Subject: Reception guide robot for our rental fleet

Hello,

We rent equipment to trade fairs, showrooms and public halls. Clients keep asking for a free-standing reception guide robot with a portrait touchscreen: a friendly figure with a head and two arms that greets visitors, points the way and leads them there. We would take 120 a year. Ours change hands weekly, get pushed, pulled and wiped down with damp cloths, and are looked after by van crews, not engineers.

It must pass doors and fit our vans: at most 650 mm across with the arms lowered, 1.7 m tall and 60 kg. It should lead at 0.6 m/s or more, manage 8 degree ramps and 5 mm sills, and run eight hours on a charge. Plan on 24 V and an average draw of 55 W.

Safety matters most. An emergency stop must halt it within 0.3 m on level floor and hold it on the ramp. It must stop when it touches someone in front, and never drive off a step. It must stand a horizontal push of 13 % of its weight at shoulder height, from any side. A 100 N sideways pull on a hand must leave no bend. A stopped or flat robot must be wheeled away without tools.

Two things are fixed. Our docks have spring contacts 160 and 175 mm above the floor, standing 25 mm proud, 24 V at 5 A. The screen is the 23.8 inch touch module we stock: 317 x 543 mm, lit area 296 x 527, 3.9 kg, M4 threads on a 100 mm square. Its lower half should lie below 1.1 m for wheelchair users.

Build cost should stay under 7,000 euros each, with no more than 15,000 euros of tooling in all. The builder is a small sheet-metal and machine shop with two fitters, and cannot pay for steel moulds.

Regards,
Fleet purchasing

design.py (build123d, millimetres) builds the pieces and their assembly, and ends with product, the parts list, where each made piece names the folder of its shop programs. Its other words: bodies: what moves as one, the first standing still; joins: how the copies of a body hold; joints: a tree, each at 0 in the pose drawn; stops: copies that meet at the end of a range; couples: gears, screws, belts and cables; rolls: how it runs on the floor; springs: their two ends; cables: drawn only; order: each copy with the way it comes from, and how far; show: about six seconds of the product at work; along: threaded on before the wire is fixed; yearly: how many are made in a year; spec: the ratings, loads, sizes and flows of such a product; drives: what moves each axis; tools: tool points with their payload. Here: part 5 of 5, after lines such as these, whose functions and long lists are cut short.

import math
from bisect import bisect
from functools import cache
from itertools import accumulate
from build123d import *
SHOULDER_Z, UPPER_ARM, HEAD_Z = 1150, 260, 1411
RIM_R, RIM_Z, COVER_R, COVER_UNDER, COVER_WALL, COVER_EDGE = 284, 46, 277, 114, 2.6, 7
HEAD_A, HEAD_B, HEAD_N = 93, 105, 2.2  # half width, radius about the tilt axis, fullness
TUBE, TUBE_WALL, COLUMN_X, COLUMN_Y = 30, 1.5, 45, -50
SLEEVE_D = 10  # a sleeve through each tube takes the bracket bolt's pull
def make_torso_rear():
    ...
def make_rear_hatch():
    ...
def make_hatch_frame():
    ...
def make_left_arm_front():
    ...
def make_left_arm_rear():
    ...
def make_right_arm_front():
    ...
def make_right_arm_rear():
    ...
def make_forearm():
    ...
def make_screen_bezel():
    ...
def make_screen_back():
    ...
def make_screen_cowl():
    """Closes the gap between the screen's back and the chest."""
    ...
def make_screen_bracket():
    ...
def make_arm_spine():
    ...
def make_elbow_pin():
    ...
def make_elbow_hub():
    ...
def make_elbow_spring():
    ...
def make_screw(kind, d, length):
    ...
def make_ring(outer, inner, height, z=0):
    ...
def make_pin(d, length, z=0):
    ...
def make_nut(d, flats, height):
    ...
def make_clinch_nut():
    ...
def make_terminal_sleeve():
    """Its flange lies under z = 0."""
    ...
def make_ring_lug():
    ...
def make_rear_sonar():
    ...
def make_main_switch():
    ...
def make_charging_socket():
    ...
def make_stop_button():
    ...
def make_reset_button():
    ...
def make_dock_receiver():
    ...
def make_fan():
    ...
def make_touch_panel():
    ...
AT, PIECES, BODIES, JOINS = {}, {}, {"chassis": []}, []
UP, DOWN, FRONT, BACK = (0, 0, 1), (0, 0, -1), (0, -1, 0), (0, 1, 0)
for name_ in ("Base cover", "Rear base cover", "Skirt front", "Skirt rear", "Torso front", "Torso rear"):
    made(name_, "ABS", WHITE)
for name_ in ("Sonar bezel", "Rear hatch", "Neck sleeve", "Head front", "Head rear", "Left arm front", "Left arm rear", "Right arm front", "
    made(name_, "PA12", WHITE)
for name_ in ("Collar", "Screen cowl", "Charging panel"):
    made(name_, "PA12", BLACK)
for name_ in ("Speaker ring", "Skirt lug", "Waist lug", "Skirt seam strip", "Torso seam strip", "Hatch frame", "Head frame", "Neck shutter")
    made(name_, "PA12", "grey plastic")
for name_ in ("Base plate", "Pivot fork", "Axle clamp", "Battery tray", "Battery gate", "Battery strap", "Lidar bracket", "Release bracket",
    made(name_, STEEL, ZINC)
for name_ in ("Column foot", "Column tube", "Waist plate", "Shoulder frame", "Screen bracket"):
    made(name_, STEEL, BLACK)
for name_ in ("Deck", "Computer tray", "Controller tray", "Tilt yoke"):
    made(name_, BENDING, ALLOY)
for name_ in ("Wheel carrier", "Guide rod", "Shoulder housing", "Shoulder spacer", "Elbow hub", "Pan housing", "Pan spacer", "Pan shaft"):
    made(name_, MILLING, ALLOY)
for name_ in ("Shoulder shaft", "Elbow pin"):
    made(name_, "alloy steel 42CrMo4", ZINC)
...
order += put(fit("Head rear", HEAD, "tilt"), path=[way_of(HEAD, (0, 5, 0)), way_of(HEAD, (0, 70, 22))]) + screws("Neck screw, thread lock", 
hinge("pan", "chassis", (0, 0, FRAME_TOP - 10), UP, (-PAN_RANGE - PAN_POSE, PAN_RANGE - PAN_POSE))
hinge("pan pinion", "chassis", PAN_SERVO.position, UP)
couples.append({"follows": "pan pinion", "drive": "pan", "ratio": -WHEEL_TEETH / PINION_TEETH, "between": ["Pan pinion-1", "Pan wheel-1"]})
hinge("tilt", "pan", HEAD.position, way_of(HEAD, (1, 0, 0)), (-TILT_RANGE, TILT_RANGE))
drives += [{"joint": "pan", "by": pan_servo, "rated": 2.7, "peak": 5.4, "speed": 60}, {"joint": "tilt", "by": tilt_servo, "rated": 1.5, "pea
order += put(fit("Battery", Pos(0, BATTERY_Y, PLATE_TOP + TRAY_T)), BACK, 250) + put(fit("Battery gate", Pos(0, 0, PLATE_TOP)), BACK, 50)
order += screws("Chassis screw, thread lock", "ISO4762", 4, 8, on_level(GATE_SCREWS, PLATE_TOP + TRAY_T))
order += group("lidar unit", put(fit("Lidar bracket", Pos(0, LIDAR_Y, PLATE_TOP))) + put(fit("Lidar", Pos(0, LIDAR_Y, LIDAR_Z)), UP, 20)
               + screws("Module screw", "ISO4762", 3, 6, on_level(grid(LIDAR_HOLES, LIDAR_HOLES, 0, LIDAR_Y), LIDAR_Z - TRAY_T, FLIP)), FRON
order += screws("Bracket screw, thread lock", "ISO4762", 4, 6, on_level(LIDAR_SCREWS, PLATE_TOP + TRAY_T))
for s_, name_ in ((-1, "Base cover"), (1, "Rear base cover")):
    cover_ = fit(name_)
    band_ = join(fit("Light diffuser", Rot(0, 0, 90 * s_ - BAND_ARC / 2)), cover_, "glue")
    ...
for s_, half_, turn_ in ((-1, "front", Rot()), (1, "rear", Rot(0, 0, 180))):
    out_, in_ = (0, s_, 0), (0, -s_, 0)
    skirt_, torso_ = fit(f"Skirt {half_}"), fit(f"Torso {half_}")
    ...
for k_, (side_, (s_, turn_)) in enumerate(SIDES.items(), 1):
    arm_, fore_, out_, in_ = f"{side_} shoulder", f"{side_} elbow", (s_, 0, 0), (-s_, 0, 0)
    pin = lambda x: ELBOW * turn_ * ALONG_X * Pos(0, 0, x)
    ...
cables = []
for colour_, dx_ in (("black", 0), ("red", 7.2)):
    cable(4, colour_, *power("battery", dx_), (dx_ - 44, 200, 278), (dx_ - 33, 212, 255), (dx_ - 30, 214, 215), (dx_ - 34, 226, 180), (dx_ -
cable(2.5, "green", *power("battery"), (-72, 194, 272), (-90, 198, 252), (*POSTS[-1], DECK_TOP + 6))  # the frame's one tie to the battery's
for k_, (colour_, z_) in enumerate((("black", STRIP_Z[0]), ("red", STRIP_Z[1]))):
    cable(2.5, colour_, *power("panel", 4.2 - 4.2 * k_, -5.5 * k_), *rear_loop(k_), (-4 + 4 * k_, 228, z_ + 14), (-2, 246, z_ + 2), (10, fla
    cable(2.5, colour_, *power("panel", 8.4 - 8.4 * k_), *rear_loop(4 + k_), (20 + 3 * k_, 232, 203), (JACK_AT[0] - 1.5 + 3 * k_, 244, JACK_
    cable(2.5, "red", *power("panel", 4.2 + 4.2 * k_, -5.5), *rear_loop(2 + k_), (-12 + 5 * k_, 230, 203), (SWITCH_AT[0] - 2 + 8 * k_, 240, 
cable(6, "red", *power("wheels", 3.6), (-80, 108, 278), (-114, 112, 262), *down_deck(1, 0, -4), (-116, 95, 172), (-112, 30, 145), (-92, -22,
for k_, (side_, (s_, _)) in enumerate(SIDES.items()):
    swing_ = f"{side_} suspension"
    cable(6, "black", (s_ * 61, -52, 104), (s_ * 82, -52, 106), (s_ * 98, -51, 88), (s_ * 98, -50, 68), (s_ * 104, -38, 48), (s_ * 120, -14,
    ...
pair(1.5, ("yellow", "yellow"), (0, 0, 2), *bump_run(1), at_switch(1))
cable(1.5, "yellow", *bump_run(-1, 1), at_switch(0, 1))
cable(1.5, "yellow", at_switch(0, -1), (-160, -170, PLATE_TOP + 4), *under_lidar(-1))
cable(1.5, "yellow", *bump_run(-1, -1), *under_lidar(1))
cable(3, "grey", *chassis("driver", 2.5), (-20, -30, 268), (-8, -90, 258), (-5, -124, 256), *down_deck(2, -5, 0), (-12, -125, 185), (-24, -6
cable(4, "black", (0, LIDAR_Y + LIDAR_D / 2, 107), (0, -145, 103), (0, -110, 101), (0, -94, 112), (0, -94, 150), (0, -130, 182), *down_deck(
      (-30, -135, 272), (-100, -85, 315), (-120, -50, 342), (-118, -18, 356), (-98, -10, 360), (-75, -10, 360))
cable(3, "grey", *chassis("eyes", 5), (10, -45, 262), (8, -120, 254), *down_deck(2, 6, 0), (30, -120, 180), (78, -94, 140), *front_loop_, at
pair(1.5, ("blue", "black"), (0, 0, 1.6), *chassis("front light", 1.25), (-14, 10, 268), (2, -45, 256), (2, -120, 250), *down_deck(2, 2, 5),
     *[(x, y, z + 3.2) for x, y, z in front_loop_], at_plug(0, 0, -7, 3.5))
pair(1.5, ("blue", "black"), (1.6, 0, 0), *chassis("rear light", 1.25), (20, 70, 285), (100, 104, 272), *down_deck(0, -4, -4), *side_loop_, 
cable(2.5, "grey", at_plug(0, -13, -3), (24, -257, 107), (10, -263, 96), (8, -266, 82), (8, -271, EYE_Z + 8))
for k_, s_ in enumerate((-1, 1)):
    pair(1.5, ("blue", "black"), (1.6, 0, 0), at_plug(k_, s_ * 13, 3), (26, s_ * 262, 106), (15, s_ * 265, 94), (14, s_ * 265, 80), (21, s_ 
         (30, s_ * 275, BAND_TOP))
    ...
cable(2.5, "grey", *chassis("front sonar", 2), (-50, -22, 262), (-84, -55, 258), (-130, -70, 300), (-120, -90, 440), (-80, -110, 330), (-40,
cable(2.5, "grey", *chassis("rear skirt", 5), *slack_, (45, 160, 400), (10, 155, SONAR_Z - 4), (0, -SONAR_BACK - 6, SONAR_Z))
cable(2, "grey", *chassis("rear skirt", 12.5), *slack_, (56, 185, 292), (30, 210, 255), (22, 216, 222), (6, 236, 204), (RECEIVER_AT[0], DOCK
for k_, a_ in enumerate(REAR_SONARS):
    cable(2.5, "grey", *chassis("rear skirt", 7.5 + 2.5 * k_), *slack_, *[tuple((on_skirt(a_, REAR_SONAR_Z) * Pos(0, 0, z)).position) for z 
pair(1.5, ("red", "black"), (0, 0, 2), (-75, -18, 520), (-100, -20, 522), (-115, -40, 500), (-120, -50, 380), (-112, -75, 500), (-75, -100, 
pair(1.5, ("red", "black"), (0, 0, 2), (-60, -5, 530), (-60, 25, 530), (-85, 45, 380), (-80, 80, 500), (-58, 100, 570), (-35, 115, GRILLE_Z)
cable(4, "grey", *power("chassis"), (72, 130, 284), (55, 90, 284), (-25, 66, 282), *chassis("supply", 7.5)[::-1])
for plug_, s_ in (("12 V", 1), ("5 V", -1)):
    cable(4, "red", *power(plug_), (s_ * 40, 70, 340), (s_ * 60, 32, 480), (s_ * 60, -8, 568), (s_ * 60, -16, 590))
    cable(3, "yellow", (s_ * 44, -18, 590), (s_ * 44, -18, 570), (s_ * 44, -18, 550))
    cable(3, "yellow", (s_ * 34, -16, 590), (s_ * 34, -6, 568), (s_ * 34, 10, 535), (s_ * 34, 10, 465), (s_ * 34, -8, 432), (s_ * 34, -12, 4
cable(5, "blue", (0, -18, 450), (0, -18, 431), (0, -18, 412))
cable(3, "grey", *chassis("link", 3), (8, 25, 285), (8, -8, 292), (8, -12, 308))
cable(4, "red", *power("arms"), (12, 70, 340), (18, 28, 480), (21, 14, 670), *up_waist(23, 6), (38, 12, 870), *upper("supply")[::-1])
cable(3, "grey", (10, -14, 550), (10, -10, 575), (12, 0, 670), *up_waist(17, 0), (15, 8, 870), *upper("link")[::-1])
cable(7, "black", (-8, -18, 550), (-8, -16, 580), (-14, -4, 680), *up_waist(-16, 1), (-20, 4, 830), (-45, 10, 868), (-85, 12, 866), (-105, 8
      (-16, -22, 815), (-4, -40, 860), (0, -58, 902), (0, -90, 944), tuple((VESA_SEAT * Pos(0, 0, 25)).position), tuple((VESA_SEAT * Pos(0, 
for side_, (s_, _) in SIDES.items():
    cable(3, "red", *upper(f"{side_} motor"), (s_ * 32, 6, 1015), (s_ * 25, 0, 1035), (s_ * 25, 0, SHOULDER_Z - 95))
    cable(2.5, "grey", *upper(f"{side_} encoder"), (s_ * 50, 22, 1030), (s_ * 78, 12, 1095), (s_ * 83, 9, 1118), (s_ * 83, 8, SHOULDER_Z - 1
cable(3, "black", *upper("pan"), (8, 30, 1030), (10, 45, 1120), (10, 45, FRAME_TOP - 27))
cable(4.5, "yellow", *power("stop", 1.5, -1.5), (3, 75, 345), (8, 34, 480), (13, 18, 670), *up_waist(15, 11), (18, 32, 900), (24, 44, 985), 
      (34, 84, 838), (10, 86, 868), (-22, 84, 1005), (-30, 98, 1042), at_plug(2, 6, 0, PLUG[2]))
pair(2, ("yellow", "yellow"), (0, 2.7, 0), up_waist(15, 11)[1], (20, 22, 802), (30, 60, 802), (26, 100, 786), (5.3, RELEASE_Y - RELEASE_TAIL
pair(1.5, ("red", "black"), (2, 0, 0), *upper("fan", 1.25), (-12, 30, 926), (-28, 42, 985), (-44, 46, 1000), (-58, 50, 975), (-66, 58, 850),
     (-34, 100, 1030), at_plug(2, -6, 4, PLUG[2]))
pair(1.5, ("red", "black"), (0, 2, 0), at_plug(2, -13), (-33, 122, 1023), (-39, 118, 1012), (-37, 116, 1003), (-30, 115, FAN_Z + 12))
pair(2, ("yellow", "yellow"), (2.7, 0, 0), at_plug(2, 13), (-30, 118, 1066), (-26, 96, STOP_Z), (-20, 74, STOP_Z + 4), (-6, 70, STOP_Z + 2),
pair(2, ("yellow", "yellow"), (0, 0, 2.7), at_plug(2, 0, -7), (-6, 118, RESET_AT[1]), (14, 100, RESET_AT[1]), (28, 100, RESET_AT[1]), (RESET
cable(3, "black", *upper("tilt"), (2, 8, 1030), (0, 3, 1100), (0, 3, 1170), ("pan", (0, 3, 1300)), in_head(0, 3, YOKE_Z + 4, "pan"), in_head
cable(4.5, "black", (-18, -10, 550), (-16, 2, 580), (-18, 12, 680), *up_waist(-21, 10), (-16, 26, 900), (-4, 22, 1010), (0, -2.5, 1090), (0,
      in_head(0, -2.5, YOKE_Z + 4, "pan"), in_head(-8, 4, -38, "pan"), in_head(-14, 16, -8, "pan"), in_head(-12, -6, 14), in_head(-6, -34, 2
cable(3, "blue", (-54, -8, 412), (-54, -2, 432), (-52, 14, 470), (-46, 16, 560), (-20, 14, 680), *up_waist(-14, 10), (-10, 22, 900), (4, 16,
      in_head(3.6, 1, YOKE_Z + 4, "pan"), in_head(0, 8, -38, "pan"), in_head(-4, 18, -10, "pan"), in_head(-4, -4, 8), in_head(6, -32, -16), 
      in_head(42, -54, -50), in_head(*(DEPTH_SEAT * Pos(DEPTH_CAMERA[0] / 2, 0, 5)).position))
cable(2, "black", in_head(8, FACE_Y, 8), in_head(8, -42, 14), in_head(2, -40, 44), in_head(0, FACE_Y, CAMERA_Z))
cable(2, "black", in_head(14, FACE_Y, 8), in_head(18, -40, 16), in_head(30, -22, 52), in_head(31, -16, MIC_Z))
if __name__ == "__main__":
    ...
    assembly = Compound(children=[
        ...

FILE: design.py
        *[place * make_right_trim_line() for place in AT["Right trim line"]],  # Right trim line
        AT["Screen cowl"][0] * make_screen_cowl(),  # Screen cowl-1
        AT["Screen bracket"][0] * make_screen_bracket(),  # Screen bracket-1
        *[place * make_clinch_nut() for place in AT["Clinch nut"]],  # Clinch nut
        AT["Screen bezel"][0] * make_screen_bezel(),  # Screen bezel-1
        AT["Touch panel"][0] * make_touch_panel(),  # Touch panel-1
        AT["Screen back"][0] * make_screen_back(),  # Screen back-1
        *[place * make_ring(SLEEVE_D, 6.4, TUBE) for place in AT["Bolt sleeve"]],  # Bolt sleeve
        *[place * make_screw("ISO4762", 6, 40) for place in AT["Bracket bolt"]],  # Bracket bolt
        AT["Skirt rear"][0] * make_skirt_rear(),  # Skirt rear-1
        AT["Torso rear"][0] * make_torso_rear(),  # Torso rear-1
        AT["Charging panel"][0] * make_charging_panel(),  # Charging panel-1
        AT["Main switch"][0] * make_main_switch(),  # Main switch-1
        AT["Charging socket"][0] * make_charging_socket(),  # Charging socket-1
        AT["Dock receiver"][0] * make_dock_receiver(),  # Dock receiver-1
        AT["Switch nut"][0] * make_ring(25, 20, 3),  # Switch nut-1
        AT["Socket nut"][0] * make_nut(8, 13, 4),  # Socket nut-1
        *[place * make_charging_strip() for place in AT["Charging strip"]],  # Charging strip
        *[place * make_terminal_sleeve() for place in AT["Terminal sleeve"]],  # Terminal sleeve
        *[place * make_screw("ISO7380", 3, 12) for place in AT["Terminal screw"]],  # Terminal screw
        *[place * make_ring_lug() for place in AT["Ring lug"]],  # Ring lug
        *[place * make_ring(7, 3.2, 0.5) for place in AT["Terminal washer"]],  # Terminal washer
        *[place * make_nut(3, 5.5, 2.4) for place in AT["Terminal nut"]],  # Terminal nut
        *[place * make_rear_sonar() for place in AT["Rear sonar"]],  # Rear sonar
        AT["Hatch frame"][0] * make_hatch_frame(),  # Hatch frame-1
        AT["Rear hatch"][0] * make_rear_hatch(),  # Rear hatch-1
        AT["Stop button"][0] * make_stop_button(),  # Stop button-1
        AT["Stop button nut"][0] * make_ring(29, 22, 5),  # Stop button nut-1
        AT["Reset button"][0] * make_reset_button(),  # Reset button-1
        AT["Reset button nut"][0] * make_ring(16, 12, 3),  # Reset button nut-1
        AT["Fan"][0] * make_fan(),  # Fan-1
        *[place * make_screw("TAPPING", 2.9, 19) for place in AT["Fan screw"]],  # Fan screw
        *[place * make_screw("TAPPING", 2.9, 16) for place in AT["Hatch screw"]],  # Hatch screw
        *[place * make_arm_spine() for place in AT["Arm spine"]],  # Arm spine
        *[place * make_forearm() for place in AT["Forearm"]],  # Forearm
        *[place * make_ring(20, 10.5, 2) for place in AT["Friction washer"]],  # Friction washer
        *[place * make_elbow_hub() for place in AT["Elbow hub"]],  # Elbow hub
        *[place * make_elbow_pin() for place in AT["Elbow pin"]],  # Elbow pin
        *[place * make_elbow_spring() for place in AT["Elbow spring"]],  # Elbow spring
        *[place * make_screw("ISO4762", 4, 14) for place in AT["Spine screw, thread lock"]],  # Spine screw, thread lock
        *[place * make_ring(20, 10.5, 2) for place in AT["Thrust washer"]],  # Thrust washer
        *[place * make_ring(20, 5.3, 1.5) for place in AT["End washer"]],  # End washer
        *[place * make_screw("ISO7380", 5, 16) for place in AT["Elbow screw, thread lock"]],  # Elbow screw, thread lock
        *[place * make_pin(22.6, 3) for place in AT["Elbow plug"]],  # Elbow plug
        AT["Left arm front"][0] * make_left_arm_front(),  # Left arm front-1
        AT["Left arm rear"][0] * make_left_arm_rear(),  # Left arm rear-1
        AT["Right arm front"][0] * make_right_arm_front(),  # Right arm front-1
        AT["Right arm rear"][0] * make_right_arm_rear(),  # Right arm rear-1
    ])

product = {
    "name": "Reception guide robot with touchscreen",
    "yearly": 120,
    "pieces": PIECES,
    "bodies": BODIES,
    "joins": JOINS,
    "joints": joints,
    "stops": stops,
    "springs": springs,
    "couples": couples,
    "drives": drives,
    "tools": tools,
    "rolls": {"along": list(FRONT), "wheels": wheels},
    "cables": cables,
    "order": order,  # the harness is laid before collar and shells go on, and has no steps of its own
    "show": [
        {"light": True, "seconds": 0.2},
        {"move": {"left elbow": -25, "right elbow": -25}, "seconds": 0.5},
        {"move": {"roll": 500, "tilt": 14, "left shoulder": 30, "right shoulder": 20}, "seconds": 1.8},
        {"move": {"tilt": -8, "pan": 38, "left shoulder": 75, "right shoulder": 20}, "seconds": 1.3},
        {"move": {"tilt": 0, "pan": -40, "left shoulder": 10, "right shoulder": 75}, "seconds": 1.8},
        {"move": {"pan": 0, "left shoulder": 0, "right shoulder": 10}, "seconds": 1.8},
    ],
    "spec": {"grams": 45000, "size": [2 * RIM_R, 2 * RIM_R, HEAD_Z + HEAD_B], "volts": 24, "watts": 55, "run_hours": 8},
}
